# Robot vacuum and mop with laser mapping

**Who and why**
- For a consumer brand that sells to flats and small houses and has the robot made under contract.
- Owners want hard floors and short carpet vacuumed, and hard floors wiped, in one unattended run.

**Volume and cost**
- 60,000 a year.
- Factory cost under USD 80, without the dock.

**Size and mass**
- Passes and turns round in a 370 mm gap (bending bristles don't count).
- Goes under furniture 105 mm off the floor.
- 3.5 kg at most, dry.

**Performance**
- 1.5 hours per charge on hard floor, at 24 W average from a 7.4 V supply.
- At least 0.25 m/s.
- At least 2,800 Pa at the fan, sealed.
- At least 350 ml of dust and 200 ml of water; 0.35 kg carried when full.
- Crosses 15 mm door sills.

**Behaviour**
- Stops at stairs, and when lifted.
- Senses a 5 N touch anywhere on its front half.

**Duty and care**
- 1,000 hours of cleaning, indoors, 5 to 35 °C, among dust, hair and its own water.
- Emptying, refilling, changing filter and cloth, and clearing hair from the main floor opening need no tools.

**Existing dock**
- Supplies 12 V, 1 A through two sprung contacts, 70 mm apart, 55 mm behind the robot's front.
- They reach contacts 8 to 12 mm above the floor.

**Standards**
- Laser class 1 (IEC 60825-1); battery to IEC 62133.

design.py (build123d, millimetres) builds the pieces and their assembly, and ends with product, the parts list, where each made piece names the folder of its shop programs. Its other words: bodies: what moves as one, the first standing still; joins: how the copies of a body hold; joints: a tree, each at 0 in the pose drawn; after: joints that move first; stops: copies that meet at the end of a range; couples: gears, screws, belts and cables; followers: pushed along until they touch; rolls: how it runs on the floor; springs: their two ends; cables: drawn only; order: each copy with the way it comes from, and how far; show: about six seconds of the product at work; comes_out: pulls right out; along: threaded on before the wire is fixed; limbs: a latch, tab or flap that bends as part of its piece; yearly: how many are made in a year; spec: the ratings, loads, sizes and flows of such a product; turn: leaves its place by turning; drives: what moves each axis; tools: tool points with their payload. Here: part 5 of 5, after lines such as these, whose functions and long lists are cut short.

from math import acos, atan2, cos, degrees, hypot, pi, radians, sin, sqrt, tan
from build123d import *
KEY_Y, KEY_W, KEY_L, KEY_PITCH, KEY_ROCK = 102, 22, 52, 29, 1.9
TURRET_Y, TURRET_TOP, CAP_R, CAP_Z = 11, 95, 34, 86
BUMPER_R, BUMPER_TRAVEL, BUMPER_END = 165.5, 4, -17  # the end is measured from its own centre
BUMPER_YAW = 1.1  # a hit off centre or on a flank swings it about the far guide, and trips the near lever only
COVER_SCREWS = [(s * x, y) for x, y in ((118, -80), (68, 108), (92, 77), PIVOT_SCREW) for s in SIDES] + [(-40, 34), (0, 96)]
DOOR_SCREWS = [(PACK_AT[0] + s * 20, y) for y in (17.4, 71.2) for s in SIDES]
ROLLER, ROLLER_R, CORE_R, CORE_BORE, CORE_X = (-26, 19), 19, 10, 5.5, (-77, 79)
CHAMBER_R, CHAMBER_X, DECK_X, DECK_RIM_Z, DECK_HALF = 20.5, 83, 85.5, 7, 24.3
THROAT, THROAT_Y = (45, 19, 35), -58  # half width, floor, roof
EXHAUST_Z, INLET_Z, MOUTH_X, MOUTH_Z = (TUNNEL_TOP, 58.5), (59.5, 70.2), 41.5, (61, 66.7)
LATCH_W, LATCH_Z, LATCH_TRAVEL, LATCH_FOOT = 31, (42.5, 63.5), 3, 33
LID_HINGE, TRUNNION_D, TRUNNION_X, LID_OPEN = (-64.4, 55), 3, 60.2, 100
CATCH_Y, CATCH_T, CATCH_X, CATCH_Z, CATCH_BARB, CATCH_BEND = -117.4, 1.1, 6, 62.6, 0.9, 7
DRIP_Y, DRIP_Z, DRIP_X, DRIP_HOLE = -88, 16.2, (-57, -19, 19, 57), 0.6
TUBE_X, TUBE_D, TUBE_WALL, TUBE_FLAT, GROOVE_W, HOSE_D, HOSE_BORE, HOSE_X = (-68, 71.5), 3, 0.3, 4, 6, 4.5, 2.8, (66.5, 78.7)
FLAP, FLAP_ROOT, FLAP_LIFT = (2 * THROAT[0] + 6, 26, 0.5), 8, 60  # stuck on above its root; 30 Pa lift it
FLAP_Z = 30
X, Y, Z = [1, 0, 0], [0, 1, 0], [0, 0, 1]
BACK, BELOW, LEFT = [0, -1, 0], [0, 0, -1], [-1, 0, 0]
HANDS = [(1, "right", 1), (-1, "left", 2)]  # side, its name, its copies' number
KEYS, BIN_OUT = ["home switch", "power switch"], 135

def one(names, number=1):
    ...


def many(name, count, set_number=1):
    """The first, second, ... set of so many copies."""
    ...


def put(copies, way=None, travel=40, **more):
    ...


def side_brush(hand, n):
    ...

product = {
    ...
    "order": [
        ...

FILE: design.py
        put("@cover", BELOW), put(many("Cover screw", len(COVER_SCREWS)), BELOW),
        # upright: the springs are hooked and every lead is plugged into the open main board before the top shell goes on
        put(many("Wheel spring", 2), Z),
        {"group": "bumper", "steps": [put("Bumper"), put("Front window", BACK), put(["Side window-1"], LEFT), put(["Side window-2"], X), put(many("Obstacle sensor", 3), BACK)]},
        put("@bumper", Z, 70), put(many("Strip screw", 6), BELOW),
        {"group": "bin", "steps": [
            put("Bin tub"), put(many("Bin magnet", 2), BELOW), put("Inlet flap", Z), put("Bin contacts", Y), put("Latch spring", Z), put("Latch", Z, 50),
            {"group": "lid", "steps": [put("Bin lid"), {"group": "filter", "steps": [put("Pleated filter"), put("Filter seal", Z)]}, put("@filter", BELOW), put("Filter sponge", BELOW)]},
            {"group": "tank", "steps": [put("Bin top"), put("Water tank", BELOW), put("Lid seal", Z), put("@lid", path=[[0, 7, 0], [0, 0, 40]])]}, put("@tank", Z, 60), put("Water plug", Z),
            put("Pump seal", BELOW), {"group": "pump", "steps": [put("Water pump"), put("Water hose", LEFT), put("Drip tube", LEFT)]}, put("@pump", BELOW),
            {"group": "pump cover", "steps": [put("Pump cover"), put("Mop sensor", Z)]}, put("@pump cover", BELOW), put(many("Pump cover screw", 2), BELOW),
            {"group": "mop", "steps": [put("Mop carrier"), put(many("Mop magnet", 3), Z), put(many("Hook tape", 4), BELOW), put("Mop cloth", BELOW)]}, put("@mop", BELOW)]},
        put("@bin", BACK, 115),
        {"group": "keys", "steps": [put("Key board"), *[put(one("Key switch, Key switch stem", n), Z) for n in (1, 2)]]},
        {"group": "shell", "steps": [put("Top shell"), put("Antenna", BELOW), put("Key", BELOW), put("@keys", BELOW), put(many("Key board screw", 2), BELOW)]},
        put("@shell", Z, 75), put(many("Shell screw", 6), BELOW, 60),
        put("Battery", BELOW, 55), {"group": "door", "steps": [put("Battery door"), put("Battery pad", Z)]}, put("@door", BELOW), put(many("Door screw", len(DOOR_SCREWS)), BELOW),
        {"group": "roller", "steps": [
            put("Roller core"), put(many("Roller blade", 2) + many("Bristle strip", 2), X, 170), put("Roller drive cap", X), put("Roller idle cap", LEFT), put("Roller pin", LEFT),
            {"group": "end block", "steps": [put("Roller end block"), put("Roller bearing inner ring, Roller bearing outer ring", X)]}, put("@end block", LEFT)]},
        put("@roller", turn={"at": [DECK_X - 0.5, *ROLLER], "axis": BACK, "angle": 8}, path=[[-4.8, 0, -0.65], [0, 0, -60]]),
        {"group": "guard", "steps": [put("Roller guard"), put("Guard lip", BELOW)]}, put("@guard", BELOW),
        *[step for side, hand, n in HANDS for step in (put(one("Felt washer", n), BELOW), side_brush(hand, n), put(f"@{hand} brush", BELOW), put(one("Side brush screw", n), BELOW))],
        put("Panel tape", Z), put("Top panel", Z),
    ],
    "show": [
        {"move": {"roll": 250, "lidar": 1080, "blower": 3600, "roller": -1440, "right brush": 540, "left brush": -540, "flap": FLAP_LIFT}, "seconds": 2, "steady": True},
        {"move": {"bumper.slide": -BUMPER_TRAVEL / 2, "bumper.turn": -BUMPER_YAW, "lidar": 1260, "key": KEY_ROCK}, "seconds": 0.4},
        {"move": {"bumper.slide": 0, "bumper.turn": 0, "roll": 100, "lidar": 1800, "blower": 6120, "roller": -2160, "right brush": 840, "left brush": -840, "key": 0}, "seconds": 1},
        {"move": {"latch": LATCH_TRAVEL, "flap": 0}, "seconds": 0.2}, {"move": {"bin": BIN_OUT}, "seconds": 0.8}, {"move": {"lid catch": CATCH_BEND}, "seconds": 0.1},
        {"move": {"bin lid": LID_OPEN}, "seconds": 0.6}, {"move": {"bin lid": 0}, "seconds": 0.5}, {"move": {"lid catch": 0}, "seconds": 0.1}, {"move": {"bin": 0}, "seconds": 0.7}, {"move": {"latch": 0}, "seconds": 0.2},
    ],
    "spec": {
        "size": [335, 335, TURRET_TOP], "volts": 7.4, "watts": 24, "run_hours": 1.5,
        "grams": 3000,
        "flows": [{"of": "air", "bar": 0.03, "in": [0, THROAT_Y + 5, FLAP_Z - 2], "out": [0, -100, FLAP_Z], "open": {"flap": FLAP_LIFT}, "bore": 8},
                  {"of": "air", "bar": 0.03, "in": [0, THROAT_Y + 3, sum(MOUTH_Z) / 2], "out": [-136, -66, sum(EXHAUST_Z) / 2], "bore": 6},
                  {"of": "water", "bar": 0.1, "in": [HOSE_X[1] - 5.5, DRIP_Y, DRIP_Z], "out": [DRIP_X[0], DRIP_Y, DRIP_Z], "bore": 2}]},
}
